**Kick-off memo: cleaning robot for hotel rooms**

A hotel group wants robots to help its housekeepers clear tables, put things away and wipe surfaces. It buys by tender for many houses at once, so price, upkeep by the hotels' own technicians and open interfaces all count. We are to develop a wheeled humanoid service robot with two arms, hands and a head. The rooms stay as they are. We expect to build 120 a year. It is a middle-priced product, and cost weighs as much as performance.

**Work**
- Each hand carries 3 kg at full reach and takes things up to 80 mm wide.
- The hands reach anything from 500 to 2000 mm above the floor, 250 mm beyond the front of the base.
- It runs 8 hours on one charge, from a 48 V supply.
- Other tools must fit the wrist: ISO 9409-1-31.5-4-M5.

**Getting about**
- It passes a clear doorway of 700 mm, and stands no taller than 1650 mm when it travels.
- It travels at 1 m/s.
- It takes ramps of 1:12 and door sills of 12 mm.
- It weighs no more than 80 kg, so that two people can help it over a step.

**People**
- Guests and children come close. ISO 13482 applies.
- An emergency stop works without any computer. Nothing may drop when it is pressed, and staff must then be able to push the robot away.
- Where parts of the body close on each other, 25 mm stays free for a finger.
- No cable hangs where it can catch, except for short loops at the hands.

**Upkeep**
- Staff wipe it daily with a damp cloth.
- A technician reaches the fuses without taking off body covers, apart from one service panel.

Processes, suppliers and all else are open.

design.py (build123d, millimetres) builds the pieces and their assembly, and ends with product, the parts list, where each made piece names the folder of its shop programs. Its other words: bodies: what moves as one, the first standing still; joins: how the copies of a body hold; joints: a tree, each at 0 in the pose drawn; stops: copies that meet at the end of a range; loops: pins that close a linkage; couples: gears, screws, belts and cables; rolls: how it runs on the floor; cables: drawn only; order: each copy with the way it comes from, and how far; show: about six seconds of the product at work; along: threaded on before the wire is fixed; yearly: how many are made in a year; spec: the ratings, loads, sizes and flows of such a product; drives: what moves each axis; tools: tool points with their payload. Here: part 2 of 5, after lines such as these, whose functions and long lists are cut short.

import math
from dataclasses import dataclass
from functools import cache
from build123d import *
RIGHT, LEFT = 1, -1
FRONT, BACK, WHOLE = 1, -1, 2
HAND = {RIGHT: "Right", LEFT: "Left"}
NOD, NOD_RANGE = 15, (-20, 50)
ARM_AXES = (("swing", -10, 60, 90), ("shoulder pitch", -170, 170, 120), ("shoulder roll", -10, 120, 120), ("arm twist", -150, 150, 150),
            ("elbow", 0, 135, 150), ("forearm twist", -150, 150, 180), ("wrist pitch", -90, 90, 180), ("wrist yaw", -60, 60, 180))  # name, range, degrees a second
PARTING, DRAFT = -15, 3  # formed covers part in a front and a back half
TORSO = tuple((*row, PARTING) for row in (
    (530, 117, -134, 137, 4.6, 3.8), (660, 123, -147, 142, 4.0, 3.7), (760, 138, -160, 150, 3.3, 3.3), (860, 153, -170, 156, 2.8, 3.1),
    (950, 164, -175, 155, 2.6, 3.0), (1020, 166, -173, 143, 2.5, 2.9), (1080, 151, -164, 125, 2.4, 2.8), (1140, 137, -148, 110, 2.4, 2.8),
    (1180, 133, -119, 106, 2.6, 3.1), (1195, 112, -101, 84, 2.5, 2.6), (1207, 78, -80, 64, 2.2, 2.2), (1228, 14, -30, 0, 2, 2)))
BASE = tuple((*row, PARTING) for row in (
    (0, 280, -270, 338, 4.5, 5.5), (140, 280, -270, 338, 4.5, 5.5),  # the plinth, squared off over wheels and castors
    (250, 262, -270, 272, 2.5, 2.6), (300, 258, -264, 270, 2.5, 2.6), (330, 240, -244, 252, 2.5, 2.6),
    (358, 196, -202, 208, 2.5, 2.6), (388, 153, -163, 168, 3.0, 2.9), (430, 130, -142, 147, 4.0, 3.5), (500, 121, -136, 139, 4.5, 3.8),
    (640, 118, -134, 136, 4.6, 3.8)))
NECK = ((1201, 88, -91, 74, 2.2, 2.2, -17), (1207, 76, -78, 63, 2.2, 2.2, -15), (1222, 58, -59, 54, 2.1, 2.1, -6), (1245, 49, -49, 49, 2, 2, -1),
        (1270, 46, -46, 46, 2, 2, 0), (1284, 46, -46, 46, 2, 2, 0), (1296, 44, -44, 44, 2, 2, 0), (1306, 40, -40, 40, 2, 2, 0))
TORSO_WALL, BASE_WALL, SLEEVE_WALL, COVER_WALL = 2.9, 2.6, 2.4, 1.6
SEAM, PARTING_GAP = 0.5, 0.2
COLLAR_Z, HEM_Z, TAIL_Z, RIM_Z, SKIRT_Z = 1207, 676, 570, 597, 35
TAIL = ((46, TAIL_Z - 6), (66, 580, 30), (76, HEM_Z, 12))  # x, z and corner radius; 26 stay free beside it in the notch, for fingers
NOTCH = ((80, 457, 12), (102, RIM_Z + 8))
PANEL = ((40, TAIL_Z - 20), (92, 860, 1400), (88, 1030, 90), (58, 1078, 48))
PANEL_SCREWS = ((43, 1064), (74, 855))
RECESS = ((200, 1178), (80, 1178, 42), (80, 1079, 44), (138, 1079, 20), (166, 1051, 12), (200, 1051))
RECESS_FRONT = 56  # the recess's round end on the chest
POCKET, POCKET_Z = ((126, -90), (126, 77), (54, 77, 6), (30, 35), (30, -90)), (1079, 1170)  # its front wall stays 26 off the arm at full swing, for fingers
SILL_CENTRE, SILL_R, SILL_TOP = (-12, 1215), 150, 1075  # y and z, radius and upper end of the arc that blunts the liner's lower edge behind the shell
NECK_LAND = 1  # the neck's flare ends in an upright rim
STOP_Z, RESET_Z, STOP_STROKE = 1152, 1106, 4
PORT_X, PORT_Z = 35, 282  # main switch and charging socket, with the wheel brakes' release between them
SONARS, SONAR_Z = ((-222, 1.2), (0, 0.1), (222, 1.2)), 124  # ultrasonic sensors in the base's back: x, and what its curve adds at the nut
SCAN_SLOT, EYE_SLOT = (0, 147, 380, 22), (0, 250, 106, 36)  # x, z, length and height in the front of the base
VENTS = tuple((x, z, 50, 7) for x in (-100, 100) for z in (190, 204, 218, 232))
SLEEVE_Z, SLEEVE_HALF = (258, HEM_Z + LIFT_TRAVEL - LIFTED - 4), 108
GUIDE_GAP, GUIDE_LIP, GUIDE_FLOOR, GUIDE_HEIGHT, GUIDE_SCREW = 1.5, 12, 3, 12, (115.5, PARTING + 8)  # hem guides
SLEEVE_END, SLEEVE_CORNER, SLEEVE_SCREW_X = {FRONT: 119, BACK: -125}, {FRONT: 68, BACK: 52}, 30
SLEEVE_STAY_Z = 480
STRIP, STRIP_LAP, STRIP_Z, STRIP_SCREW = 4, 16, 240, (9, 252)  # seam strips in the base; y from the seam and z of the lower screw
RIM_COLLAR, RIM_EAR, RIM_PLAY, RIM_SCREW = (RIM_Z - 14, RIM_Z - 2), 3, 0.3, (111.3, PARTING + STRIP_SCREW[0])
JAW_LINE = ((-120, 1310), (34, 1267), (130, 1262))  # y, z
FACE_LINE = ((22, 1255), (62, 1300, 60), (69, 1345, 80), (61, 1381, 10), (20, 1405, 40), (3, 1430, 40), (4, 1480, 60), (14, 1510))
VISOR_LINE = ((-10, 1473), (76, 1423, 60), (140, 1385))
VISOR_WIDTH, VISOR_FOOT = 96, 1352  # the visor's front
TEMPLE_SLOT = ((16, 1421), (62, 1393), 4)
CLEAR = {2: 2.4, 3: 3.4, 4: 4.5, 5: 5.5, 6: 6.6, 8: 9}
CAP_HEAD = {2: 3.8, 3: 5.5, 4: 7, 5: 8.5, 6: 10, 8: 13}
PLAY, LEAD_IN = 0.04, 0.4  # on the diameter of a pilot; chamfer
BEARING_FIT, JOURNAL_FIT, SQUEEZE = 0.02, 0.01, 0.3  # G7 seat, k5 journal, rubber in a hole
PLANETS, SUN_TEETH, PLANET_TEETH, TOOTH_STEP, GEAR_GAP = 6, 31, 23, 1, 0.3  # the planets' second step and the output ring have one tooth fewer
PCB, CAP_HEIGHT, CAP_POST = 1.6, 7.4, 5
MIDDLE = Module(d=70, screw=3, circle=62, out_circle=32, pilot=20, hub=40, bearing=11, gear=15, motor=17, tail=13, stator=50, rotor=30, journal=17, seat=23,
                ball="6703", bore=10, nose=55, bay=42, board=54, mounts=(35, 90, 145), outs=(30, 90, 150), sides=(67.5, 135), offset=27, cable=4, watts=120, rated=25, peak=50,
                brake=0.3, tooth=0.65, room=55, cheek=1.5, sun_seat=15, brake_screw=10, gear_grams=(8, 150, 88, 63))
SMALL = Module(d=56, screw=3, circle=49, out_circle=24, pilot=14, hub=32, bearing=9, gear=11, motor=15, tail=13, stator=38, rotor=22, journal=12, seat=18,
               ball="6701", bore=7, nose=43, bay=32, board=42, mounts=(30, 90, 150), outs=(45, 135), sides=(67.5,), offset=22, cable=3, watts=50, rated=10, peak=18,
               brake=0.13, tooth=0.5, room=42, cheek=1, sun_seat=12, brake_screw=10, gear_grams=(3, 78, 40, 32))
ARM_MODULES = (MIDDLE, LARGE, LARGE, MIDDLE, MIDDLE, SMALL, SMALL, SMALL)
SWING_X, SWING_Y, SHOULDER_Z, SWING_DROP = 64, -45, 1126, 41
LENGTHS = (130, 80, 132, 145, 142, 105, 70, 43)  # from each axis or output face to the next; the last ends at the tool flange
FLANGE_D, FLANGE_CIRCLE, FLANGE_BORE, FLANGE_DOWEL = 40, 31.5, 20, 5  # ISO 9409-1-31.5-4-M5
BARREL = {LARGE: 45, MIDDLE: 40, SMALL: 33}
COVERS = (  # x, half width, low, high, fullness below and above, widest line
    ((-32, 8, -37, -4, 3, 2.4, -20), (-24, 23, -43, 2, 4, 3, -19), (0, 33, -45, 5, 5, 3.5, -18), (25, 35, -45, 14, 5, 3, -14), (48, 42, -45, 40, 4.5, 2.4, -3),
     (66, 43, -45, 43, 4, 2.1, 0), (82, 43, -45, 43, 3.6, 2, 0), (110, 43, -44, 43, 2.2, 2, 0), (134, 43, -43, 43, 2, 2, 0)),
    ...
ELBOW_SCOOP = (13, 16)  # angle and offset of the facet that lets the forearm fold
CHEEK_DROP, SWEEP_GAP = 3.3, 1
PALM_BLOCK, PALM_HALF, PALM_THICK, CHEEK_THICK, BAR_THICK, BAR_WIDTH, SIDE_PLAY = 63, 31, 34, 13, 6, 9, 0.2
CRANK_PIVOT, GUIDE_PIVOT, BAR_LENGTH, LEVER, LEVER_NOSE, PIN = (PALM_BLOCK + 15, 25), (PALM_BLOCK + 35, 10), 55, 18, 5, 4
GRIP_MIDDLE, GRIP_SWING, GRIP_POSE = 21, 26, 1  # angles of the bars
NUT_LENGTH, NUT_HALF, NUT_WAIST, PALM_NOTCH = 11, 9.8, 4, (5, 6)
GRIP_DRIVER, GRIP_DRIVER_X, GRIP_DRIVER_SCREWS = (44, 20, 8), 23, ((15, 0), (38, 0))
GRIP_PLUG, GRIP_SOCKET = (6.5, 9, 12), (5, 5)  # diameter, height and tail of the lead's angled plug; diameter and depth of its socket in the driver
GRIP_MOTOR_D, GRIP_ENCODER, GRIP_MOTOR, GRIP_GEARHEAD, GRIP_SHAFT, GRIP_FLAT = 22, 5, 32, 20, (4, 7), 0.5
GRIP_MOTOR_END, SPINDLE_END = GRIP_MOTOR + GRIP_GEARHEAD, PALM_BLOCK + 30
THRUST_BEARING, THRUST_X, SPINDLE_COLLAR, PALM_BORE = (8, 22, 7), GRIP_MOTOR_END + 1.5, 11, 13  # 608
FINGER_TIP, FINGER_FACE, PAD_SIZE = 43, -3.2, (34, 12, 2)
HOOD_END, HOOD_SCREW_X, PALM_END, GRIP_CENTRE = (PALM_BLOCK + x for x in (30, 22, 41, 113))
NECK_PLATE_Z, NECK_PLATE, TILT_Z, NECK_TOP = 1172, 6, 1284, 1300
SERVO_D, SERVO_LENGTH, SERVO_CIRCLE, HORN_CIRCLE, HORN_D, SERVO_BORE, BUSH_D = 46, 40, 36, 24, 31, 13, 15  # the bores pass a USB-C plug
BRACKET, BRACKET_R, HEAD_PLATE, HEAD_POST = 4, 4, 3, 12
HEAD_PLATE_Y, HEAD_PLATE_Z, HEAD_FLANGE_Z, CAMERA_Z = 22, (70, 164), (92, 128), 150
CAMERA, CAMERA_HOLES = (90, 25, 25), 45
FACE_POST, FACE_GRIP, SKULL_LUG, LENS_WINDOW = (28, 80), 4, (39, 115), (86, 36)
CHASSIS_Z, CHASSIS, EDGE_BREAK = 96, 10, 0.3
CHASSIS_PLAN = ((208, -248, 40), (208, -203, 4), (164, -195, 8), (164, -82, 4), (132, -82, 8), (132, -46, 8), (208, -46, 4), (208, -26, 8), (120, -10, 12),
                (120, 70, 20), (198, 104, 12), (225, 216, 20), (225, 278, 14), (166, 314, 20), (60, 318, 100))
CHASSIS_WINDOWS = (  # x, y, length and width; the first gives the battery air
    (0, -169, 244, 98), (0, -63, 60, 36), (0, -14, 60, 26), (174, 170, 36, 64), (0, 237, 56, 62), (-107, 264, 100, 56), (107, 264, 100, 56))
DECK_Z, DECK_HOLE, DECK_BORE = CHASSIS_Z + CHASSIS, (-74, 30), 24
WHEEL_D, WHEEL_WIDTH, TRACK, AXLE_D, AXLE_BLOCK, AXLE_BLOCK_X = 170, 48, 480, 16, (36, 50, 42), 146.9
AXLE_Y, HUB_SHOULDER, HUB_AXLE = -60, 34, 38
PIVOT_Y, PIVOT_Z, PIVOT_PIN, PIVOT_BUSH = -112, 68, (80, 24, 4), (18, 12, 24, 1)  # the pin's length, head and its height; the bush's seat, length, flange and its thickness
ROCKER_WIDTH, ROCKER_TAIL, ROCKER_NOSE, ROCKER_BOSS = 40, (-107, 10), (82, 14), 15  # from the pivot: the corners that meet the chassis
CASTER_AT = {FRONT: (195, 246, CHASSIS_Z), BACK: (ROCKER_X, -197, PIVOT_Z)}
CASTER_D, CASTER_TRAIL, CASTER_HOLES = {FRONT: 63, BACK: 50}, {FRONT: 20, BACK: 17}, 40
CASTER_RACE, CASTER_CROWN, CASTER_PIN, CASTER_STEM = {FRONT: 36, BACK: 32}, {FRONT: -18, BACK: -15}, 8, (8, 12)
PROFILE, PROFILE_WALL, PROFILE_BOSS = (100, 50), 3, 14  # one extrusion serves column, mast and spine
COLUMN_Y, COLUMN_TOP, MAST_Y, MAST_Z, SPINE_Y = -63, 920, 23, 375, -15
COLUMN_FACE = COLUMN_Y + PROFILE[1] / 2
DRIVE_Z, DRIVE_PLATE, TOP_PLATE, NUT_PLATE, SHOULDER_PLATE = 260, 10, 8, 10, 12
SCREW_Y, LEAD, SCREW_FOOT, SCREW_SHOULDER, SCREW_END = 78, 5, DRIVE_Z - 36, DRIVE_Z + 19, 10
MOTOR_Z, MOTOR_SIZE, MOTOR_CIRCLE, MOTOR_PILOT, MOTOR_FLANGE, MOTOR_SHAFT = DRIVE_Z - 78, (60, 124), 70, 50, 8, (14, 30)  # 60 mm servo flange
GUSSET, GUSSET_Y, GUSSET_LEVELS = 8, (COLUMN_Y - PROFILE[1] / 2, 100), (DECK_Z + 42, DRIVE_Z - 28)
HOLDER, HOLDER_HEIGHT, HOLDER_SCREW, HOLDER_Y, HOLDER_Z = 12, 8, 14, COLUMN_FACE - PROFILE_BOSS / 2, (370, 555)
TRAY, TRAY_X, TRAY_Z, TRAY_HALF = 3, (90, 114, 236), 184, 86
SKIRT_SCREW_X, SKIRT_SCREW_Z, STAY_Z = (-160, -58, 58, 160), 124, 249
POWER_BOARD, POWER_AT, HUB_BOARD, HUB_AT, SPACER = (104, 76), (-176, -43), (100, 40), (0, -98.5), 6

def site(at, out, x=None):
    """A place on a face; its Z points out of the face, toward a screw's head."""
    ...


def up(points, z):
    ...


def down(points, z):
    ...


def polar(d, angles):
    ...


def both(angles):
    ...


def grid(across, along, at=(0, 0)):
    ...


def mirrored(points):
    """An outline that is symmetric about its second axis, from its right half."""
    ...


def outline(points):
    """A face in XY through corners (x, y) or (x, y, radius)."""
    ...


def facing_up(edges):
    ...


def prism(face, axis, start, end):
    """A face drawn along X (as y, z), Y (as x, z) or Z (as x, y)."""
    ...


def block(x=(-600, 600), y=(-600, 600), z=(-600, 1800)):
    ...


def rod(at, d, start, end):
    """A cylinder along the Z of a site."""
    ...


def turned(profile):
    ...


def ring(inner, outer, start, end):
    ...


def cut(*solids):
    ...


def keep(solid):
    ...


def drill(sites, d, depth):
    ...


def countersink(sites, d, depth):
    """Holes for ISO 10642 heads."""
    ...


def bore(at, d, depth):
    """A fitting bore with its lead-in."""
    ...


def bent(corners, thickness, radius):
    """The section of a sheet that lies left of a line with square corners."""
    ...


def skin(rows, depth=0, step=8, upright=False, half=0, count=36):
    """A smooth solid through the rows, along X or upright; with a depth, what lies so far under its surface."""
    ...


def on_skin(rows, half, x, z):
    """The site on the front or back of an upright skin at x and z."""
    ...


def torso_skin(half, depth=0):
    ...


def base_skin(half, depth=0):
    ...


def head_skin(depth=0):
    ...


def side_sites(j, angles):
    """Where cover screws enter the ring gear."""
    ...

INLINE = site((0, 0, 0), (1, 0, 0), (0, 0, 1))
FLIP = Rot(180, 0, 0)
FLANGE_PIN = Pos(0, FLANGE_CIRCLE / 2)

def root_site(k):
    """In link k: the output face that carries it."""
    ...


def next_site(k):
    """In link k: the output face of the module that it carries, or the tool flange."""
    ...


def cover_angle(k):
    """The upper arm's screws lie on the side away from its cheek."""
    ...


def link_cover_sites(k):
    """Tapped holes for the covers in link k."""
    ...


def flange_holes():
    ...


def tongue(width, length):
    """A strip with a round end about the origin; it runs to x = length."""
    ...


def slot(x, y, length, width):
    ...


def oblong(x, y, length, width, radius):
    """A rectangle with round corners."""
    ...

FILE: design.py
# ================================================================ arm covers
def swept(radius, upper, lower, grow):
    """What the next limb sweeps round a cross joint; this limb keeps the wedge about +X between two rays (angle, offset)."""
    radius, ends, corners = radius + grow, [], []
    for way, (angle, offset) in ((1, upper), (-1, lower)):
        ends.append(Vector(polar(2 * radius, [way * (angle - math.degrees(math.asin(min((offset + grow) / radius, 1))))])[0]))
        far = ends[-1] + Vector(polar(600, [way * angle])[0])
        corners += [ends[-1], far, Vector(far.X, way * 400), Vector(-400, way * 400)][::way]
    if ends[0].Y < ends[1].Y:  # it folds past a right angle both ways, and the wedge comes to a point
        return outline([(radius / math.sin(math.radians(upper[0])), 0), *((p.X, p.Y) for p in corners[1:-1])])
    middle = Vector(polar(2 * radius, [sum(math.degrees(math.atan2(p.Y, p.X)) for p in ends) / 2])[0])
    return facing_up([Edge.make_three_point_arc(ends[1], middle, ends[0]), *(Edge.make_line(a, b) for a, b in zip(corners, corners[1:]))])


def folds(k, hand, spare):
    """How far cross joint k folds toward +Y and toward -Y of its link, with some degrees to spare."""
    _, low, high, _ = ARM_AXES[k]
    return [angle + spare for angle in {2: (90 - low, high - 90), 4: (-low, high)}.get(k, (high, -low))][::hand]


def barrel_room(k, hand, grow):
    """Cut from the covers of link k: the barrel and limb before it, up to the cheek."""
    j = ARM_MODULES[k]
    radius = BARREL[j] + SWEEP_GAP
    rays = [(180 - fold - ELBOW_SCOOP[0], ELBOW_SCOOP[1]) if fold > 120 else (180 - fold, radius) for fold in folds(k, hand, 9 if k == 7 else 3)]
    return root_site(k) * prism(swept(radius, *rays, grow), "Z", -100, grow - CHEEK_DROP)


def cheek_room(k, hand, grow):
    """Cut from the covers of link k: the way of the next link's cheek, and the elbow's facet."""
    j = ARM_MODULES[k + 1]
    radius = BARREL[j] + SWEEP_GAP + 2 * (j is SMALL)
    rooms = [next_site(k) * prism(swept(radius, *((180 - fold, radius) for fold in folds(k + 1, -hand, 12 if k == 5 else 3)), grow), "Z", -CHEEK_DROP - SWEEP_GAP - grow, 60)]
    if k == 3:
        facet = Rot(0, 0, hand * ELBOW_SCOOP[0]) * block((12, 200), (hand * (ELBOW_SCOOP[1] - grow), hand * 80), (-100, 60))
        rooms.append(next_site(k) * (facet - rod(Pos(), 2 * (BARREL[j] + 0.5 - grow), -110, 70)))
    return rooms


def cover_screws(k):
    """The sites of the covers' screws on link k and on the module that it carries."""
    return link_cover_sites(k) + ([next_site(k) * at for at in side_sites(ARM_MODULES[k + 1], [cover_angle(k)])] if k < 7 else [])


def cover_half(k, at):
    """The covers part along the limb, in the plane of its cross axis."""
    return 1 if (at.position.Z if k == 6 else at.position.Y) > 0 else -1


@cache
def arm_shell(k, hand):
    """Both covers of link k, before they are parted."""
    cheek, barrelled, screws = k in (2, 4, 6, 7), k in (1, 3, 5, 6), cover_screws(k)

    def rooms(grow):
        return ([barrel_room(k, hand, grow)] if cheek else []) + (cheek_room(k, hand, grow) if barrelled else [])

    with BuildPart(mode=Mode.PRIVATE) as hollow:
        add(skin(COVERS[k], COVER_WALL))
        for room in rooms(COVER_WALL):
            cut(room)
        cut(*(rod(at, 9, 0, 40) for at in screws))
    with BuildPart(mode=Mode.PRIVATE) as shell:
        add(skin(COVERS[k]))
        keep(block((SEAM if k in (1, 3, 5) else -100, 300 if barrelled else LENGTHS[k] - SEAM)))
        for room in rooms(0):
            cut(room)
        cut(hollow.part)
        if cheek:
            cut(rod(root_site(k), ARM_MODULES[k].d + 2, -CHEEK_DROP - 1, COVER_WALL - CHEEK_DROP + 0.5))
        if barrelled:
            cut(rod(next_site(k), ARM_MODULES[k + 1].d + 0.8, -CHEEK_DROP - SWEEP_GAP - COVER_WALL - 1, 0))
        if k == 0:
            cut(rod(root_site(k), MIDDLE.d + 2, -10, -0.3))
        cut(*(at * turned([(0, -1), (CLEAR[3] / 2, -1), (CLEAR[3] / 2, 2), (3.2, 2), (3.2, 42), (0, 42)]) for at in screws))
    return shell.part


def inner_half(k, hand):
    """The cover in the crook of cross joint k. It goes on with its link, and leaves the output's screws to the other."""
    return {2: hand, 4: -hand, 6: -1, 7: 1}.get(k)


def make_arm_cover(k, half, hand=RIGHT):
    j, side = ARM_MODULES[k], block(z=(0.1 * half, 100 * half)) if k == 6 else block(y=(0.1 * half, 100 * half))
    lid = j.out_circle + CAP_HEAD[j.screw] + 1
    if inner_half(k, hand):
        side = side - rod(root_site(k), lid + 0.4, 4, 40) if half == inner_half(k, hand) else side + rod(root_site(k), lid, 4, 40)
    with BuildPart() as cover:
        add(arm_shell(k, hand))
        keep(side)
    return cover.part


def make_tool_cover(half):
    with BuildPart() as cover:
        add(make_arm_cover(7, half))
        drill([Pos(0, 0, 50)], 8, 20)  # the gripper's cable leaves here in a loop
    return cover.part


# ================================================================ gripper
PALM_SET = Pos(GRIP_MOTOR + GRIP_GEARHEAD / 2, 0, -PALM_THICK / 2) * FLIP
GRIP_SOCKET_AT = Pos(GRIP_DRIVER_X + 3, 0, PALM_THICK / 2 + GRIP_DRIVER[2])


def pivots():
    return [(x, way * y) for x, y in (CRANK_PIVOT, GUIDE_PIVOT) for way in (1, -1)]


def palm_outline():
    return outline([(y, x, *r) for x, y, *r in mirrored([(21, 0), (21, PALM_BLOCK - 22, 20), (PALM_HALF, PALM_BLOCK + 4, 20), (PALM_HALF, PALM_BLOCK + 20, 8), (13, PALM_END, 8)])])


def make_palm():
    with BuildPart() as palm:
        add(prism(palm_outline(), "Z", -PALM_THICK / 2, PALM_THICK / 2))
        cut(*(block((PALM_BLOCK, 2 * PALM_END), z=(way * CHEEK_THICK / 2, way * PALM_THICK)) for way in (1, -1)))
        cut(block((PALM_BLOCK, 2 * PALM_END), z=both([(BAR_THICK + SIDE_PLAY) / 2])))
        drill(up(pivots(), CHEEK_THICK / 2), PIN - 0.02, CHEEK_THICK)
        drill([Pos(HOOD_SCREW_X, 0, CHEEK_THICK / 2)], 3, CHEEK_THICK)
        drill([INLINE * at for at in down(flange_holes(), 0)], CLEAR[5], PALM_BLOCK)
        drill([INLINE * FLIP], PALM_BORE, PALM_BLOCK)
        drill([INLINE * FLANGE_PIN * FLIP], FLANGE_DOWEL + 0.05, 7)
        bore(INLINE * FLIP, THRUST_BEARING[1] + BEARING_FIT, THRUST_X + THRUST_BEARING[2])
        cut(prism(Pos(PALM_NOTCH[0], 0) * tongue(PALM_NOTCH[1], -10), "Z", 0, PALM_THICK))  # the motor's lead
        drill(up(GRIP_DRIVER_SCREWS, PALM_THICK / 2), 3, PALM_THICK / 2)
        drill([PALM_SET], 4, PALM_THICK / 2)  # set screw on the gearhead
    return palm.part


def make_hood():
    """Covers the palm's screws."""
    top = PALM_THICK / 2
    with BuildPart() as hood:
        add(prism(palm_outline(), "Z", CHEEK_THICK / 2, top))
        keep(prism(outline([(PALM_BLOCK + 0.1, 0), (HOOD_END, 0), (HOOD_END, 10), (PALM_BLOCK + 14, top, 20), (PALM_BLOCK + 0.1, top)]), "Y", -50, 50))
        cut(block((0, PALM_BLOCK + 12), (-25, 25), (0, top - 1.2)))
        drill([Pos(HOOD_SCREW_X, 0, top)], CLEAR[3], top)
        drill([Pos(HOOD_SCREW_X, 0, top)], 6.4, top - CHEEK_THICK / 2 - 3)
    return hood.part


def make_guide_bar():
    with BuildPart() as bar:
        with BuildSketch(Plane.XY.offset(-BAR_THICK / 2)):
            SlotCenterPoint((BAR_LENGTH / 2, 0), (0, 0), BAR_WIDTH)
        extrude(amount=BAR_THICK)
        drill(up([(0, 0), (BAR_LENGTH, 0)], BAR_THICK / 2), PIN + 0.05, BAR_THICK)
    return bar.part


def make_crank():
    """The round nose of its lever runs in the nut's groove."""
    lever = Rot(0, 0, -90 - GRIP_MIDDLE)
    with BuildPart() as crank:
        with BuildSketch(Plane.XY.offset(-BAR_THICK / 2)) as plan:
            SlotCenterPoint((BAR_LENGTH / 2, 0), (0, 0), BAR_WIDTH)
            add(lever * outline([(0, -4.2), (LEVER, -1.1), (LEVER, 1.1), (0, 4.2)]))
            with Locations(lever * Pos(LEVER, 0)):
                Circle(LEVER_NOSE / 2)
            fillet(plan.vertices().filter_by(lambda v: 5 < math.hypot(v.X, v.Y) < LEVER), 2)
        extrude(amount=BAR_THICK)
        drill(up([(0, 0), (BAR_LENGTH, 0)], BAR_THICK / 2), PIN + 0.05, BAR_THICK)
    return crank.part


def finger_pins():
    """About the guide bar's pin."""
    return [(0, 0), (CRANK_PIVOT[0] - GUIDE_PIVOT[0], CRANK_PIVOT[1] - GUIDE_PIVOT[1])]


def make_finger():
    with BuildPart() as finger:
        add(prism(outline([(FINGER_TIP, FINGER_FACE), (FINGER_TIP, 1.5, 2), (6, 9, 20), (-21.5, 21.5, 4.5), (-27, 14, 4.5), (-1.5, -4.5, 4), (4, -4.5, 4), (8, FINGER_FACE, 6)]),
                  "Z", -CHEEK_THICK / 2, CHEEK_THICK / 2))
        cut(block((-50, 6), z=both([(BAR_THICK + SIDE_PLAY) / 2])))
        drill(up(finger_pins(), CHEEK_THICK / 2), PIN - 0.02, CHEEK_THICK)
    return finger.part


def make_pad():
    with BuildPart() as pad:
        with BuildSketch():
            RectangleRounded(*PAD_SIZE[:2], 2)
        extrude(amount=PAD_SIZE[2])
    return pad.part


def make_grip_nut():
    groove = LEVER_NOSE + 0.1
    with BuildPart() as nut:
        with BuildSketch(Plane.XY.offset(-BAR_THICK / 2)):
            Rectangle(NUT_LENGTH, 2 * NUT_HALF)
            with Locations((0, NUT_WAIST + 10), (0, -NUT_WAIST - 10)):
                SlotOverall(20, groove, rotation=90, mode=Mode.SUBTRACT)
        extrude(amount=BAR_THICK)
        drill([Pos(NUT_LENGTH / 2, 0, 0) * INLINE], 4, NUT_LENGTH)
    return nut.part


def make_grip_motor():
    """Encoder, motor and gearhead in a row. The encoder's cap is the tool's pilot in the flange."""
    cap, r, hole, flat = (FLANGE_BORE - PLAY) / 2, (GRIP_MOTOR_D - PLAY) / 2, GRIP_SHAFT[0] / 2 + 0.03, PALM_SET.position.X
    with BuildPart() as motor:
        add(INLINE * turned([(0, -GRIP_ENCODER), (cap, -GRIP_ENCODER, 0.5), (cap, 0), (r, 0), (r, GRIP_MOTOR_END, 0.5), (hole, GRIP_MOTOR_END), (hole, GRIP_MOTOR_END - 8), (0, GRIP_MOTOR_END - 8)]))
        cut(block((flat - 5, flat + 5), z=(GRIP_FLAT - GRIP_MOTOR_D / 2, -GRIP_MOTOR_D)))
    return motor.part


def flatted_shaft(start, play):
    d, length = GRIP_SHAFT
    return rod(INLINE, d + play, start, GRIP_MOTOR_END + length + 10 * play) - block((GRIP_MOTOR_END, SPINDLE_END), z=((d + play) / 2 - GRIP_FLAT, d))


def make_grip_shaft():
    with BuildPart() as shaft:
        add(flatted_shaft(GRIP_MOTOR_END - 7.9, 0))
    return shaft.part


def make_grip_driver():
    """The motor's lead plugs into its underside, over the palm's notch."""
    length, width, height = GRIP_DRIVER
    screws = up(GRIP_DRIVER_SCREWS, PALM_THICK / 2 + height)
    with BuildPart() as driver:
        add(prism(oblong(GRIP_DRIVER_X, 0, length, width, 3), "Z", PALM_THICK / 2, PALM_THICK / 2 + height))
        drill([GRIP_SOCKET_AT], *GRIP_SOCKET)
        drill(screws, CLEAR[3], height)
        drill(screws, CAP_HEAD[3] + 0.5, 3)
    return driver.part


def make_grip_plug():
    (d, height, tail), (nose, depth) = GRIP_PLUG, GRIP_SOCKET
    with BuildPart() as plug:
        add(turned([(0, 0.2 - depth), (nose / 2, 0.2 - depth, LEAD_IN), (nose / 2, 0), (d / 2, 0), (d / 2, height, 0.5), (0, height)]))
        add(rod(Pos(0, 0, height - d / 2) * INLINE, nose, -tail, 0))
    return plug.part


def make_grip_spindle():
    """Gripping pulls its collar against the bearing. The gearhead's shaft floats in its bore, and gives it torque alone."""
    back, journal, front = GRIP_MOTOR_END + GEAR_GAP, (THRUST_BEARING[0] + JOURNAL_FIT) / 2, THRUST_X + THRUST_BEARING[2] + 1
    with BuildPart() as spindle:
        add(INLINE * turned([(0, back), (SPINDLE_COLLAR / 2, back), (SPINDLE_COLLAR / 2, THRUST_X), (journal, THRUST_X), (journal, front, 0.5), (2, front), (2, SPINDLE_END), (0, SPINDLE_END)]))
        cut(flatted_shaft(GRIP_MOTOR_END, PLAY))
    return spindle.part


# ================================================================ neck and head
PAN_Z = NECK_PLATE_Z + NECK_PLATE + SERVO_LENGTH
TILT = Pos(0, 0, TILT_Z) * Rot(-NOD, 0, 0)  # the head's own frame, on its tilt axis
SERVO_WALL = SERVO_LENGTH / 2 + BRACKET
NECK_FOLD = [(-SERVO_WALL, TILT_Z - PAN_Z + 19), (-SERVO_WALL, 0), (14, 0)]
HEAD_FOLD = [(SERVO_WALL, 0), (SERVO_WALL, HEAD_PLATE_Y), (-22, HEAD_PLATE_Y)]


def square(circle):
    return polar(circle, both((45, 135)))


def make_servo_case():
    with BuildPart() as case:
        add(turned([(SERVO_BORE / 2, -SERVO_LENGTH), (SERVO_D / 2, -SERVO_LENGTH, 1), (SERVO_D / 2, -2, 1), (HORN_D / 2 + 0.05, -2), (HORN_D / 2 + 0.05, -9.1), (SERVO_BORE / 2, -9.1)]))
        drill(down(square(SERVO_CIRCLE), -SERVO_LENGTH), 3, 8)
    return case.part


def make_servo_horn():
    with BuildPart() as horn:
        add(ring(SERVO_BORE, HORN_D, -9, 0))
        drill(up(square(HORN_CIRCLE), 0), 3, 7)
    return horn.part


def make_neck_bracket():
    rise, wall = TILT_Z - PAN_Z, -SERVO_LENGTH / 2
    with BuildPart() as bracket:
        add(prism(bent(NECK_FOLD, BRACKET, BRACKET_R), "Y", -21, 21))
        drill(up(square(HORN_CIRCLE), BRACKET) + [Pos(wall, 0, rise) * INLINE * at for at in up(square(SERVO_CIRCLE), 0)], CLEAR[3], BRACKET)
        drill([Pos(0, 0, BRACKET), Pos(wall, 0, rise) * INLINE], BUSH_D, BRACKET)
    return bracket.part


def head_sites(points, y, way=1):
    return [site((x, y, z), (0, way, 0)) for x, z in points]


def head_flange_holes():
    return [(x, sum(HEAD_FLANGE_Z) / 2 + dz) for x, dz in ((3, 10), (3, -10), (-14, 0))]


def make_head_bracket():
    wall, (low, high) = SERVO_WALL, HEAD_FLANGE_Z
    with BuildPart() as bracket:
        add(prism(bent(HEAD_FOLD, BRACKET, BRACKET_R), "Z", low, high))
        add(prism(Pos(0, -4) * Rot(0, 0, 90) * tongue(27, high + 4), "X", wall - BRACKET, wall))
        drill([Pos(wall, 0, 0) * INLINE * at for at in up(square(HORN_CIRCLE), 0)] + head_sites(head_flange_holes(), HEAD_PLATE_Y), CLEAR[3], BRACKET)
    return bracket.part


def make_head_plate():
    """Drawn flat: X across, Y up the face, Z backward.."""
    low, high = HEAD_PLATE_Z
    with BuildPart() as plate:
        add(prism(outline(mirrored([(33, low, 6), (47, 108, 6), (47, high, 6)])), "Z", -HEAD_PLATE, 0))
        drill(up(head_flange_holes() + mirrored([FACE_POST]), 0), 3, HEAD_PLATE)
        drill(up(mirrored([SKULL_LUG, (CAMERA_HOLES / 2, CAMERA_Z)]), 0), CLEAR[3], HEAD_PLATE)
        drill([Pos(-36, CAMERA_Z)], 13, HEAD_PLATE)  # the camera's plug
    return plate.part


def camera_holes():
    return mirrored([(CAMERA_HOLES / 2, 0)])


def make_camera():
    """Its back is z = 0, with two M3 holes."""
    with BuildPart() as camera:
        add(prism(slot(0, 0, *CAMERA[:2]), "Z", 0, CAMERA[2]))
        drill(up([(x, 0) for x in (-32, -17, 8, 32)], CAMERA[2]), 9, 1)
        drill(down(camera_holes(), 0), 3, 5)
    return camera.part


def above_jaw():
    return prism(outline([*JAW_LINE, (200, 1600), (-200, 1600)]), "X", -100, 100)


def face_room():
    return prism(outline([*FACE_LINE, (200, FACE_LINE[-1][1]), (200, FACE_LINE[0][1])]), "X", -100, 100)


def visor_room():
    brow = prism(outline([*VISOR_LINE, (140, 1520), (-10, 1520)]), "X", -100, 100)
    return brow + prism(outline(mirrored([(VISOR_WIDTH / 2, VISOR_FOOT, 14), (VISOR_WIDTH / 2, 1480)])), "Y", 60, 135)


def make_head_shell():
    lugs = [TILT * at for at in head_sites(mirrored([SKULL_LUG]), HEAD_PLATE_Y)]
    with BuildPart() as shell:
        add(head_skin())
        keep(above_jaw())
        cut(face_room())
        cut(head_skin(COVER_WALL) - [rod(at, HEAD_POST, 0, -160) for at in lugs])
        add([rod(at, HEAD_POST, 0, -50) for at in lugs])
        cut(neck_room(NOD_RANGE[0] - NOD))
        drill(lugs, 2.3, 9)
    return shell.part


def neck_room(angle):
    """Where the neck lies in the head at an end of the tilt."""
    return rod(Pos(0, 0, TILT_Z) * Rot(angle, 0, 0), 100, -120, 0)


def make_face():
    posts = [TILT * at for at in head_sites(mirrored([FACE_POST]), HEAD_PLATE_Y + HEAD_PLATE, -1)]
    with BuildPart() as face:
        add(head_skin())
        keep(above_jaw())
        keep(face_room())
        cut(visor_room())
        cut(head_skin(COVER_WALL) - [rod(at, HEAD_POST, 0, -120) for at in posts])
        add([rod(at, HEAD_POST, 0, -35) for at in posts])
        cut(neck_room(NOD_RANGE[1] + 4 - NOD))
        (y0, z0), (y1, z1), width = TEMPLE_SLOT
        cut(prism(Pos((y0 + y1) / 2, (z0 + z1) / 2 + 4) * Rot(0, 0, math.degrees(math.atan2(z1 - z0, y1 - y0))) * slot(0, 0, math.hypot(y1 - y0, z1 - z0), width), "X", -100, 100))
        drill(posts, CLEAR[3], FACE_GRIP)
        cut(*(rod(at, 6.4, -FACE_GRIP, -120) for at in posts))  # its screws are reached from the front
    return face.part


def make_visor():
    with BuildPart() as visor:
        add(head_skin())
        keep(face_room() & visor_room())
        cut(head_skin(COVER_WALL))
        cut(TILT * prism(slot(0, CAMERA_Z, *LENS_WINDOW), "Y", HEAD_PLATE_Y, 120))  # the camera looks out here
    return visor.part


NECK_FEET = mirrored([(33, 0)])


def make_neck_cover():
    foot, rim = NECK_PLATE_Z + NECK_PLATE, COLLAR_Z + PARTING_GAP + NECK_LAND
    with BuildPart() as cover:
        add(skin(NECK, 0, 8, True))
        keep(prism(outline([(-100, rim), (100, rim), (100, NECK_TOP - 12), (-100, NECK_TOP + 8)]), "X", -100, 100))
        extrude(cover.faces().sort_by(Axis.Z)[0], amount=NECK_LAND)
        ribs = [block((way * 42, way * 50), (-5, 5), (foot, 1232)) for way in (1, -1)]
        cut(skin(NECK, COVER_WALL, 8, True) - [block((way * 43, way * 90), (-3, 3), (1212, 1231)) for way in (1, -1)])
        add(ribs + [block((way * 28, way * 50), (-5, 5), (foot, foot + 4)) for way in (1, -1)])  # legs
        drill(up(NECK_FEET, foot + 4), CLEAR[3], 4)
    return cover.part


# ================================================================ torso covers
LINER_SCREWS, HANGER_SCREWS = ((48, -24), (48, 18)), {FRONT: mirrored([(9, 46)]), BACK: mirrored([(9, -46)])}


def half_space(half, low, high):
    return block(y=(PARTING + half * PARTING_GAP / 2, half * 400), z=(low, high))


def recess(hand, half, grow=0):
    end = min(x for x, *_ in RECESS)
    face = outline([(hand * (RECESS_FRONT if half == FRONT and x == end else x), *rest) for x, *rest in RECESS])
    return facing_up(face.outer_wire().offset_2d(grow).edges()) if grow else face


def panel_opening():
    return outline(mirrored(PANEL))


def torso_trims(half):
    """What the router takes out of a torso shell, as outlines in x and z."""
    trims = [recess(hand, half) for hand in HAND]
    if half == BACK:
        trims += [panel_opening()] + [outline([(hand * x, *rest) for x, *rest in (*TAIL, (170, HEM_Z), (170, TAIL[0][1]))]) for hand in HAND]
    return trims


def button_sites():
    return [on_skin(TORSO, BACK, 0, z) for z in (STOP_Z, RESET_Z)]


def panel_sites():
    return [on_skin(TORSO, BACK, x, z) for x, z in mirrored(PANEL_SCREWS)]


def make_torso_shell(half):
    with BuildPart() as shell:
        add(torso_skin(half))
        keep(half_space(half, HEM_Z if half == FRONT else TAIL_Z, COLLAR_Z))
        cut(*(prism(trim, "Y", -300, 300) for trim in torso_trims(half)))
        cut(torso_skin(half, TORSO_WALL))
        if half == BACK:
            cut(*(rod(at, d + 0.3, -12, 5) for at, d in zip(button_sites(), (22, 12))))
    return shell.part


def panel_outline():
    return facing_up(panel_opening().outer_wire().offset_2d(-0.8).edges())


def make_back_panel():
    with BuildPart() as panel:
        add(torso_skin(BACK))
        keep(prism(panel_outline(), "Y", -300, -100) & block(z=(TAIL_Z, COLLAR_Z)))
        cut(torso_skin(BACK, TORSO_WALL))
        countersink(panel_sites(), 3, 5)
    return panel.part


def make_panel_lug(index):
    """Bonded inside the back shell."""
    at = panel_sites()[index]
    reach = math.copysign(46 if at.position.Z > 1000 else 34, at.position.X)
    with BuildPart() as lug:
        add(at * Rot(0, math.copysign(7, reach), 0) * prism(tongue(16, reach), "Z", -10, 5))
        keep(torso_skin(BACK, TORSO_WALL))
        drill([at], 4, 14)
    return lug.part


def make_hanger(half):
    """Bonded under a shell's collar, and screwed to the neck plate.."""
    foot = NECK_PLATE_Z + NECK_PLATE
    rim = {FRONT: 62, BACK: -78}[half]
    with BuildPart() as hanger:
        add(block((-30, 30), (half * 40, half * 130), (foot, foot + 4)))
        add([block((x - 3, x + 3), (rim, half * 130), (foot, COLLAR_Z)) for x in (-27, 0, 27)])
        keep(torso_skin(half, TORSO_WALL))
        drill(up(HANGER_SCREWS[half], foot + 4), CLEAR[4], 4)
    return hanger.part


def make_hem_guide(half):
    """Bonded inside the hem: it steadies the shell on the sleeve and shuts the gap to fingers. Two screws from below join the halves.."""
    floor, top, (x, y) = HEM_Z + GUIDE_FLOOR, HEM_Z + GUIDE_HEIGHT, GUIDE_SCREW
    with BuildPart() as guide:
        add(torso_skin(half, TORSO_WALL))
        keep(half_space(half, HEM_Z, top))
        cut(torso_skin(half, TORSO_WALL + COVER_WALL) & block(z=(floor, top + 20)))
        add(prism(sleeve_section(half, -GUIDE_GAP - 2), "Z", HEM_Z - GUIDE_LIP, top) & half_space(half, 0, COLLAR_Z))
        cut(prism(sleeve_section(half, -GUIDE_GAP, 1), "Z", *SLEEVE_Z))
        cut(*(block((way - 6, way + 6), (PARTING, SLEEVE_END[half] + half * 4)) for way in both([SLEEVE_SCREW_X])))  # the sleeve's screw heads pass here
        if half == BACK:
            add([block((hand * (x - 5), hand * (x + 6)), (PARTING - 12, PARTING - PARTING_GAP / 2), (floor, top)) for hand in HAND])
            add([prism(Pos(hand * x, y) * Rot(0, 0, 90) * tongue(7, -12), "Z", floor, top) for hand in HAND])
        drill(up(mirrored([GUIDE_SCREW]), top), 2.3 if half == BACK else CLEAR[3], GUIDE_HEIGHT)
    return guide.part


@cache
def make_right_liner():
    foot, (floor, ceiling) = NECK_PLATE_Z + NECK_PLATE, POCKET_Z
    chest = POCKET[1][1] - 4
    with BuildPart() as liner:
        add([prism(recess(RIGHT, BACK, COVER_WALL), "Y", -200, 200), prism(recess(RIGHT, FRONT, COVER_WALL), "Y", chest - COVER_WALL, 200)])
        add(prism(facing_up(outline(POCKET).outer_wire().offset_2d(COVER_WALL).edges()), "Z", floor - COVER_WALL, ceiling + COVER_WALL))
        add([block((40, 112), (y - 8, y + 8), (foot, foot + 4)) for _, y in LINER_SCREWS])  # tabs
        cut(prism(recess(RIGHT, BACK), "Y", -200, 200), prism(recess(RIGHT, FRONT), "Y", chest, 200))
        cut(prism(outline(POCKET), "Z", floor, ceiling))
        cut(block((0, 77), (-100, 0), (0, foot - 1)), block((0, 97), (POCKET[0][1] + 1, SWING_Y), (0, floor + 1)),
            rod(swing_site(RIGHT), MIDDLE.d + 2, 0, -20))  # open round the swing joint
        keep(torso_skin(WHOLE, TORSO_WALL + 0.6))
        cut(block(z=(0, SILL_TOP)) - rod(Pos(0, *SILL_CENTRE) * INLINE, 2 * SILL_R, 0, 200))
        drill(up(LINER_SCREWS, foot + 4), CLEAR[3], 4)
    return liner.part


def make_left_liner():
    with BuildPart() as liner:
        add(make_right_liner())
        mirror(about=Plane.YZ, mode=Mode.REPLACE)
    return liner.part


# ================================================================ sleeve and base covers
def sleeve_section(half, depth, past=0):
    lean, end = math.tan(math.radians(DRAFT)), SLEEVE_END[half] - half * depth
    return outline(mirrored([(SLEEVE_HALF - depth + past * lean, PARTING - half * past), (SLEEVE_HALF - depth - abs(end - PARTING) * lean, end, SLEEVE_CORNER[half] - depth)]))


def sleeve_sites(half, levels=(DRIVE_Z + DRIVE_PLATE / 2, COLUMN_TOP + TOP_PLATE / 2)):
    return [site((x, SLEEVE_END[half] - half * SLEEVE_WALL, z), (0, half, 0)) for z in levels for x in both([SLEEVE_SCREW_X])]


def make_sleeve(half):
    with BuildPart() as sleeve:
        add(prism(sleeve_section(half, 0), "Z", *SLEEVE_Z))
        keep(half_space(half, *SLEEVE_Z))
        cut(prism(sleeve_section(half, SLEEVE_WALL, 1), "Z", *SLEEVE_Z))
        cut(*(rod(at, CLEAR[4], 0, SLEEVE_WALL) for at in sleeve_sites(half)))
        if half == BACK:
            countersink([SLEEVE_STAY], 3, SLEEVE_WALL)
    return sleeve.part


SLEEVE_STAY = site((0, SLEEVE_END[BACK], SLEEVE_STAY_Z), (0, -1, 0), (1, 0, 0))
STAY_FEET = up(mirrored([((PROFILE[0] - PROFILE_BOSS) / 2, 0)]), SLEEVE_END[BACK] - COLUMN_Y + PROFILE[1] / 2)

def make_sleeve_stay():
    """On the column's back."""
    foot = STAY_FEET[0].position.Z
    with BuildPart() as stay:
        add([prism(slot(0, 0, PROFILE[0], HOLDER), "Z", foot, foot + 4), rod(Pos(), 10, foot, -SLEEVE_WALL)])
        cut(*(rod(at, CLEAR[4], 0, 4) for at in STAY_FEET))
        drill([Pos()], 4, 12)
    return stay.part


def base_trims(half):
    return [slot(*vent) for vent in VENTS] + ([slot(*SCAN_SLOT), slot(*EYE_SLOT)] if half == FRONT else [outline(mirrored(NOTCH))])


def skirt_sites(half):
    """A row of screws near the floor, and one under the main switch and the charging socket each."""
    return [on_skin(BASE, half, x, SKIRT_SCREW_Z) for x in SKIRT_SCREW_X] + [on_skin(BASE, BACK, x, STAY_Z) for x in both([PORT_X]) if half == BACK]


def port_sites():
    return [on_skin(BASE, BACK, x, PORT_Z) for x in both([PORT_X])]


def sonar_sites():
    return [on_skin(BASE, BACK, x, SONAR_Z) for x, _ in SONARS]


def release_site():
    return on_skin(BASE, BACK, 0, PORT_Z) * Pos(0, 0, 0.1)


def device_holes():
    """Site and diameter of each hole for a switch, socket or sensor in the back of the base."""
    return [(at, 22.3) for at in port_sites() + sonar_sites()] + [(release_site(), 12.3)]


def make_base_cover(half):
    with BuildPart() as cover:
        add(base_skin(half))
        keep(half_space(half, SKIRT_Z, RIM_Z))
        cut(base_skin(half, BASE_WALL))
        cut(*(prism(trim, "Y", 0, half * 400) for trim in base_trims(half)), *(rod(at, CLEAR[4], -6, 3) for at in skirt_sites(half)),
            *(rod(at, d, -10, 5) for at, d in device_holes() if half == BACK), *(rod(at, CLEAR[3], -5, 2) for at in strip_sites() if half == FRONT))
    return cover.part


def strip_sites():
    """Where the front cover is screwed to the seam strips."""
    y, z = STRIP_SCREW
    return [site((hand * (BASE[2][1] - y * math.tan(math.radians(DRAFT))), PARTING + y, z), (hand, 0, 0), (0, hand, 0)) for hand in HAND]


@cache
def make_right_strip():
    """Bonded inside the back cover, it laps under the front one, which is screwed to it at both ends. Its head bears on the sleeve.."""
    (floor, top), side, boss = RIM_COLLAR, (SLEEVE_HALF - 4, 400), strip_sites()[0]
    back, front = PARTING - STRIP_LAP, PARTING + STRIP_LAP
    with BuildPart() as strip:
        add(base_skin(BACK, BASE_WALL))
        keep(prism(outline([(PARTING, STRIP_Z), (PARTING, top), (-90, top), (-90, floor), (back, floor), (back, STRIP_Z)]), "X", *side))
        add(base_skin(FRONT, BASE_WALL + RIM_PLAY) & block((SLEEVE_HALF + RIM_PLAY, side[1]), (PARTING - 1, front), (STRIP_Z, floor)))
        cut((base_skin(BACK, BASE_WALL + STRIP) & block(z=(STRIP_Z - 1, floor - 12))) - rod(boss, 10, 0, -9))
        cut(prism(sleeve_section(BACK, -RIM_PLAY), "Z", *SLEEVE_Z))
        drill([boss], 4, 10)
        drill(up([RIM_SCREW], floor), 2.3, 9)
    return strip.part


def make_left_strip():
    with BuildPart() as strip:
        add(make_right_strip())
        mirror(about=Plane.YZ, mode=Mode.REPLACE)
    return strip.part


def make_rim_collar():
    """Bonded inside the front cover's rim, it centres that on the sleeve. Its ends are screwed down to the seam strips.."""
    floor, top = RIM_COLLAR
    with BuildPart() as collar:
        add(base_skin(FRONT, BASE_WALL))
        keep(half_space(FRONT, floor, top))
        cut(prism(sleeve_section(FRONT, -RIM_PLAY, 1), "Z", *SLEEVE_Z), block(y=(PARTING, PARTING + STRIP_LAP), z=(floor + RIM_EAR, top)))
        drill(up(mirrored([RIM_SCREW]), floor + RIM_EAR), CLEAR[3], RIM_EAR)
    return collar.part


def skirt_fold(z):
    return [(7, 0), (DECK_Z - z, 0), (DECK_Z - z, -37)]


def skirt_foot(z):
    return site((0, DECK_Z + BRACKET - z, -29), (0, 1, 0))


def make_skirt_bracket(z):
    """About its cover screw, which lies at the height z: Y up, Z outward.."""
    with BuildPart() as bracket:
        add(prism(bent(skirt_fold(z), BRACKET, BRACKET_R), "X", -9, 9))
        drill([Pos()], 4, BRACKET)
        drill([skirt_foot(z)], CLEAR[5], BRACKET)
    return bracket.part


def skirt_brackets():
    return [site((at * Pos(0, 0, -BASE_WALL - 0.2)).position, out := Vector(at.z_axis.direction.X, at.z_axis.direction.Y), Vector(0, 0, 1).cross(out))
            for half in (FRONT, BACK) for at in skirt_sites(half)]


# ================================================================ chassis and what stands on it
@dataclass(frozen=True)
class Unit:
    """A bought box with an ear at each end of its length."""
    bought: str
    size: tuple
    grams: int
    finish: str
    places: tuple  # x, y, z, turn
    fins: bool = False
    screw: int = 4

    def frames(self):
        return [Pos(x, y, z) * Rot(0, 0, turn) for x, y, z, turn in self.places]

    def holes(self):
        return grid(self.size[0] + EAR[0], self.size[1] / 2) if self.screw > 4 else mirrored([((self.size[0] + EAR[0]) / 2, 0)])


EAR, SHELF_Z, BATTERY_Y = (11, 3), TRAY_Z + TRAY, -157
UNITS = {
    "Battery": Unit("lithium battery pack 48 V 30 Ah 60 A with protection board (BMS), thermistor and a fused 10 A charging port", (284, 130, 146), 9800, "dark blue plastic", ((0, BATTERY_Y, DECK_Z, 0),), screw=5),
    "Fuse": Unit("fuse 58 V 40 A in a bolt-down holder", (46, 22, 26), 45, "black plastic", ((74, 4, DECK_Z, 90),)),
    "Contactor": Unit("DC contactor 48 V 50 A with precharge, coil 24 V", (40, 38, 48), 140, "black plastic", ((-34, 140, DECK_Z, 0), (34, 140, DECK_Z, 0), (-180, 178, DECK_Z, 90))),
    "Safety relay": Unit("two-channel safety relay 24 V with reset input, instant and 0.8 s delayed outputs", (76, 23, 70), 160, "yellow plastic", ((140, 118, DECK_Z, 0),)),
    "Converter 24 V": Unit("DC-DC converter 48 V to 24 V 5 A", (58, 40, 24), 120, "aluminium", ((-140, 120, DECK_Z, 0),), True),
    "Converter 12 V": Unit("DC-DC converter 48 V to 12 V 10 A", (58, 40, 24), 120, "aluminium", ((-112, 176, DECK_Z, 0),), True),
    "Fuse box": Unit("blade fuse box 12 V, four ways, with fuses of 7.5, 7.5, 1 and 1 A", (56, 26, 30), 60, "black plastic", ((0, 184, DECK_Z, 0),)),
    "Braking resistor": Unit("braking resistor 10 ohm 100 W in an aluminium case", (50, 22, 20), 90, "aluminium", ((-77, -36, DECK_Z, 90),), True),
    "Lift driver": Unit("servo driver 48 V 20 A peak, CAN, with safe torque off, brake output and limit switch inputs", (70, 30, 96), 260, "dark grey paint", ((0, -14, DECK_Z, 0),)),
    "Inertial unit": Unit("inertial measuring unit 12 V, CAN", (30, 26, 14), 30, "red paint", ((0, 24, DECK_Z, 0),)),
    "Speaker": Unit("powered speaker 12 V 3 W in a box", (50, 22, 40), 70, "black plastic", ((112, 176, DECK_Z, 0),)),
    "Computer": Unit("embedded computer 12 V 40 W with fan", (96, 78, 50), 550, "dark grey paint", ((176, -43, SHELF_Z, 0), (176, 43, SHELF_Z, 0)), True, 3),
    "Wheel driver": Unit("two-channel hub motor driver 48 V 2 x 15 A, CAN, with quick-stop input, safe torque off, brake outputs and a 24 V release input", (96, 72, 30), 330, "black paint", ((-176, 43, SHELF_Z, 0),), True, 3),
}
SCANNER_AT, SCANNER_HOLES, BULKHEAD_Y, FAN_X = (0, 292), mirrored([(31, 0)]), 215, 100
EYE_Y, EYE_Z, EYE_TILT, EYE_SCREWS = 240, 261, 20, mirrored([(10, 0)])  # the lower camera stands close behind its window, and sees the floor from 150 before the toe
CLIFF = Unit("infrared cliff sensor 12 V", (24, 16, 14), 10, "black plastic", (), screw=3)
CLIFF_SITE = down([(0, -236)], CHASSIS_Z)[0]
SWITCH = Unit("inductive limit switch 24 V, normally closed, 5 mm sensing distance on all metals", (18, 16, 23), 20, "yellow plastic", (), screw=3)
SWITCH_SITES = [site((0, COLUMN_FACE, z), (0, 1, 0), (1, 0, 0)) for z in (342, 896)]  # they sense the carriage across 2 mm, just before the buffers


def make_unit(unit):
    length, width, height = unit.size
    with BuildPart() as box:
        with BuildSketch():
            RectangleRounded(length, width, 3)
        extrude(amount=height)
        add(block(both([length / 2 + EAR[0]]), both([width * 0.32]), (0, EAR[1])))
        drill(up(unit.holes(), EAR[1]), CLEAR[unit.screw], EAR[1])
        if unit.fins:
            cut(*(block((x - 1.5, x + 1.5), z=(height - 5, height)) for x in range(8 - length // 2, length // 2 - 5, 7)))
    return box.part


def unit_holes(z):
    """For each unit that stands at this level, its screw size and its holes."""
    return [(unit.screw, [at * hole for at in unit.frames() for hole in up(unit.holes(), 0)]) for unit in UNITS.values() if unit.places[0][2] == z]


def make_scanner():
    with BuildPart() as scanner:
        add(turned([(0, 0), (26, 0), (26, 28, 2), (22, 28), (21, 50, 3), (0, 50)]))
        add(prism(slot(0, 0, 74, 14), "Z", 0, EAR[1]))
        drill(up(SCANNER_HOLES, EAR[1]), CLEAR[4], EAR[1])
    return scanner.part


def bulkhead_feet():
    return mirrored([(46, BULKHEAD_Y + 14)])


def fan_sites():
    return [site((x, BULKHEAD_Y, VENTS[0][1] + 21), (0, 1, 0), (1, 0, 0)) for x in both([FAN_X])]


EYE_MOUNT = site((0, BULKHEAD_Y, EYE_Z + 4), (0, 1, 0), (1, 0, 0))
EYE = site((0, EYE_Y, EYE_Z), (0, 1, 0), (1, 0, 0)) * Rot(-EYE_TILT, 0, 0)
FAN_HOLES = ((25, 25), (-25, -25))
BULKHEAD_FOLD = [(BULKHEAD_Y - TRAY, EYE_Z + 20), (BULKHEAD_Y - TRAY, DECK_Z), (BULKHEAD_Y + 22, DECK_Z)]


def make_bulkhead():
    """Stands behind the base's front, with the lower camera and the two fans."""
    with BuildPart() as bulkhead:
        add(prism(bent(BULKHEAD_FOLD, TRAY, TRAY), "X", -136, 136))
        cut(block((-34, 34), z=(0, 200)), *(block((way * 28, way * 140), z=(248, 300)) for way in (1, -1)))
        drill(up(bulkhead_feet(), DECK_Z + TRAY), CLEAR[4], TRAY)
        drill([EYE_MOUNT * at for at in up(EYE_SCREWS, 0)], CLEAR[3], TRAY)
        drill(fan_sites(), 57, TRAY)
        drill([at * hole for at in fan_sites() for hole in up(FAN_HOLES, 0)], 3, TRAY)
    return bulkhead.part


def make_camera_mount():
    """Holds the lower camera out from the bulkhead, and tilts it toward the floor."""
    holes = [EYE * at for at in up(camera_holes(), 0)]
    with BuildPart() as mount:
        add(EYE_MOUNT * block((-28, 28), (-14, 14), (0, 40)))
        cut(EYE * block(z=(0, 40)), *(rod(at, 6.4, -TRAY, -40) for at in holes))
        drill(holes, CLEAR[3], TRAY)
        drill([EYE_MOUNT * at for at in down(EYE_SCREWS, 0)], 2.3, 9)
    return mount.part


def make_fan():
    with BuildPart() as fan:
        with BuildSketch():
            RectangleRounded(60, 60, 4)
            Circle(28, mode=Mode.SUBTRACT)
            Circle(13)
            with PolarLocations(20, 7):
                Rectangle(22, 3, rotation=20)
        extrude(amount=15)
        drill(up(grid(50, 50), 15), CLEAR[3], 15)
    return fan.part


def profile_holes(y, turned_round=False):
    """The four corner bosses of the extrusion."""
    return grid(*(size - PROFILE_BOSS for size in PROFILE[::-1 if turned_round else 1]), (0, y))


def axle_holes():
    return grid(20, 36)


def caster_holes():
    return grid(CASTER_HOLES, CASTER_HOLES)


def caster_site(hand, end):
    x, y, z = CASTER_AT[end]
    return Pos(hand * x, y, z)


def tray_holes(hand):
    return [(hand * (TRAY_X[0] + 8), y) for y in (-64, 0, 64)]


def gusset_holes(top=False):
    """In the gussets' lower or upper edges."""
    return mirrored([((PROFILE[0] + GUSSET) / 2, y) for y in ((-30, 0, 86) if top else (-78, -48, 60, 90))])


def make_chassis():
    with BuildPart() as chassis:
        with BuildSketch(Plane.XY.offset(CHASSIS_Z)):
            add(outline(mirrored(CHASSIS_PLAN)))
            with Locations((0, SCREW_Y)):
                RectangleRounded(MOTOR_SIZE[0] + 6, MOTOR_SIZE[0] + 6, 6, mode=Mode.SUBTRACT)
            add([oblong(*window, 12) for window in CHASSIS_WINDOWS], mode=Mode.SUBTRACT)
        extrude(amount=CHASSIS)
        drill(up(profile_holes(COLUMN_Y), DECK_Z), CLEAR[8], CHASSIS)
        drill(up([DECK_HOLE], DECK_Z), DECK_BORE, CHASSIS)  # the hub motors' cables
        drill(up(gusset_holes(), DECK_Z), CLEAR[5], CHASSIS)
        drill([CLIFF_SITE * hole for hole in up(CLIFF.holes(), 0)], 3, CHASSIS)
        drill([Pos(x, PIVOT_Y, DECK_Z) * Pos(*hole) for x in both([AXLE_BLOCK_X]) for hole in axle_holes()], 6, CHASSIS)
        drill([caster_site(hand, FRONT) * at for hand in HAND for at in up(caster_holes(), CHASSIS)] + [at * skirt_foot(at.position.Z) * Pos(0, 0, -BRACKET) for at in skirt_brackets()], 5, CHASSIS)
        drill(up(tray_holes(RIGHT) + tray_holes(LEFT) + bulkhead_feet(), DECK_Z) + [Pos(*SCANNER_AT) * at for at in up(SCANNER_HOLES, DECK_Z)], 4, CHASSIS)
        for d, holes in unit_holes(DECK_Z):
            drill(holes, d, CHASSIS)
        chamfer(chassis.edges().filter_by(Plane.XY), EDGE_BREAK)
    return chassis.part


def board_corners(size, at=(0, 0)):
    return grid(size[0] - 9, size[1] - 9, at)


def make_flat_board(size):
    with BuildPart() as board:
        with BuildSketch():
            RectangleRounded(*size, 2)
            with Locations(*board_corners(size)):
                Circle(1.6, mode=Mode.SUBTRACT)
        extrude(amount=PCB)
    return board.part


def tray_fold(hand):
    foot, web, edge = TRAY_X
    return [(hand * x, z) for x, z in ((foot, DECK_Z), (web, DECK_Z), (web, TRAY_Z), (edge, TRAY_Z))][::hand]


def make_tray(hand):
    """A shelf over each drive wheel."""
    with BuildPart() as tray:
        add(prism(bent(tray_fold(hand), TRAY, TRAY), "Y", -TRAY_HALF, TRAY_HALF))
        for y in both([TRAY_HALF / 2]):  # air passes the web, and the shelf under each unit
            cut(prism(oblong(y, (DECK_Z + SHELF_Z) / 2, 56, 40, 10), "X", 0, hand * TRAY_X[2]), prism(oblong(-hand * POWER_AT[0], y, 76, 54, 10), "Z", TRAY_Z, SHELF_Z))
        drill(up(tray_holes(hand), DECK_Z + TRAY), CLEAR[4], TRAY)
        drill([at for _, holes in unit_holes(SHELF_Z) for at in holes] + up(board_corners(POWER_BOARD, POWER_AT), SHELF_Z), 3, TRAY)
    return tray.part


AXLE_DROP, ROCKER_AXLE = CHASSIS_Z - PIVOT_Z, (AXLE_Y - PIVOT_Y, WHEEL_D / 2 - PIVOT_Z)
AXLE_FLAT, AXLE_SCREWS = AXLE_D / 2 - 1.5, mirrored([(9, 0)])


def make_axle_block():
    """Hangs under the chassis; two set screws bear on the flat of the rocker's pin."""
    length, width, height = AXLE_BLOCK
    with BuildPart() as axle_block:
        Box(*AXLE_BLOCK, align=(Align.CENTER, Align.CENTER, Align.MAX))
        bore(Pos(length / 2, 0, -AXLE_DROP) * INLINE, AXLE_D, length)
        drill(up(axle_holes(), 0), CLEAR[6], height)
        drill(down(AXLE_SCREWS, -height), 6, height - AXLE_DROP)
    return axle_block.part


def rocker_outline():
    (tail, back), (nose, brow), (x, y), r = ROCKER_TAIL, ROCKER_NOSE, ROCKER_AXLE, ROCKER_BOSS
    return outline([(tail, back), (tail, 0), (-26, 0, 10), (-11, -r, 8), (11, -r, 8), (32, y - r, 10), (nose, y - r, 3), (nose, brow), (x + 14, brow, 9),
                    (x + 9, y + 13, 4), (x - 10, y + 13, 6), (20, r, 10), (-12, r, 10), (-30, back, 10)])


def rocker_sites():
    """On its underside: the two set screws on the hub motor's axle, and the castor's stem."""
    x, y = ROCKER_AXLE
    return [site((x, y - ROCKER_BOSS, z), (0, -1, 0)) for z, _ in AXLE_SCREWS], site((CASTER_AT[BACK][1] - PIVOT_Y, 0, 0), (0, -1, 0))


def rocker_swing(corner):
    """The angle at which this corner meets the chassis."""
    x, y = abs(corner[0]), corner[1]
    return math.copysign(math.floor(10 * math.degrees(math.asin(AXLE_DROP / math.hypot(x, y)) - math.atan2(y, x))) / 10, corner[0])


def make_rocker():
    """About its pivot: X forward, Y up. It gives the drive wheel two thirds of its load and the rear castor the rest, whatever the floor does."""
    top, (set_screws, stem) = ROCKER_WIDTH / 2, rocker_sites()
    with BuildPart() as rocker:
        add(prism(rocker_outline(), "Z", -top, top))
        for at, d in ((Pos(), PIVOT_BUSH[0]), (Pos(*ROCKER_AXLE), AXLE_D)):
            for face in (at, at * FLIP):
                bore(face * Pos(0, 0, top), d, ROCKER_WIDTH)
        drill(set_screws, 6, ROCKER_BOSS)
        drill([stem], CASTER_STEM[0], ROCKER_TAIL[1])
    return rocker.part


def make_rocker_bush():
    seat, length, flange, thickness = PIVOT_BUSH
    with BuildPart() as bush:
        add([ring(AXLE_D + PLAY, seat + PLAY, thickness - length, 0), ring(AXLE_D + PLAY, flange, 0, thickness)])
    return bush.part


def make_rocker_pin():
    """About the underside of its head, Z outward; X points up."""
    (length, head, height), r = PIVOT_PIN, (AXLE_D - PLAY) / 2
    with BuildPart() as pin:
        add(turned([(0, -length), (r, -length, 0.8), (r, 0), (head / 2, 0), (head / 2, height, 0.8), (0, height)]))
        cut(block((-AXLE_D, -AXLE_FLAT), z=(6 - length, 34 - length)))
    return pin.part


def make_hub_stator():
    """About the wheel's middle, Z outward; X points up."""
    shoulder = -HUB_SHOULDER
    with BuildPart() as stator:
        add(turned([(0, shoulder - HUB_AXLE), ((AXLE_D - PLAY) / 2, shoulder - HUB_AXLE, 0.8), ((AXLE_D - PLAY) / 2, shoulder), (10, shoulder), (10, -14), (58, -14), (58, 14), (10, 14), (10, 20), (0, 20)]))
        cut(block((-AXLE_D, -AXLE_FLAT), z=(shoulder - HUB_AXLE, shoulder - 2)))
    return stator.part


def make_hub_rotor():
    side = WHEEL_WIDTH / 2
    with BuildPart() as rotor:
        add(turned([(10.04, -side), (70, -side), (WHEEL_D / 2, 2 - side, 5), (WHEEL_D / 2, side - 2, 5), (70, side), (66, side - 2), (30, side - 2), (26, side), (0, side),
                    (0, 20.1), (10.04, 20.1), (10.04, 14.1), (58.5, 14.1), (58.5, -14.1), (10.04, -14.1)]))
    return rotor.part


def make_caster_plate(end):
    """A front castor has a plate with four holes, a rear one a hexagon with a threaded stem."""
    with BuildPart() as plate:
        with BuildSketch():
            if end == FRONT:
                RectangleRounded(CASTER_HOLES + 12, CASTER_HOLES + 12, 5)
            else:
                RegularPolygon(12, 6, major_radius=False)
        extrude(amount=-3)
        add(rod(Pos(), 12, 0, CASTER_CROWN[end] + 3))
        if end == FRONT:
            drill(up(caster_holes(), 0), CLEAR[5], 3)
        else:
            add(rod(Pos(), CASTER_STEM[0], 0, CASTER_STEM[1]))
    return plate.part


def caster_axle(end):
    return Pos(0, -CASTER_TRAIL[end], CASTER_D[end] / 2 - CASTER_AT[end][2]) * INLINE


def make_caster_fork(end):
    crown, trail, foot = CASTER_CROWN[end], CASTER_TRAIL[end], caster_axle(end).position.Z - 9
    with BuildPart() as fork:
        add(prism(outline([(14, crown + 6), (-17, crown + 6), (-trail - 10, foot, 8), (-trail + 8, foot, 8)]), "X", -16, 16))
        cut(block((-13, 13), z=(-CHASSIS_Z, crown)))
        add([rod(Pos(), CASTER_RACE[end], -3.1, crown + 5), rod(caster_axle(end), CASTER_PIN, -16, 16)])
        drill([Pos()], 12.08, -crown - 2.9)
    return fork.part


def make_caster_wheel(end):
    with BuildPart() as wheel:
        add(turned([(4.04, -12.8), (CASTER_D[end] / 2, -12, 3), (CASTER_D[end] / 2, 12, 3), (4.04, 12.8)]))
    return wheel.part
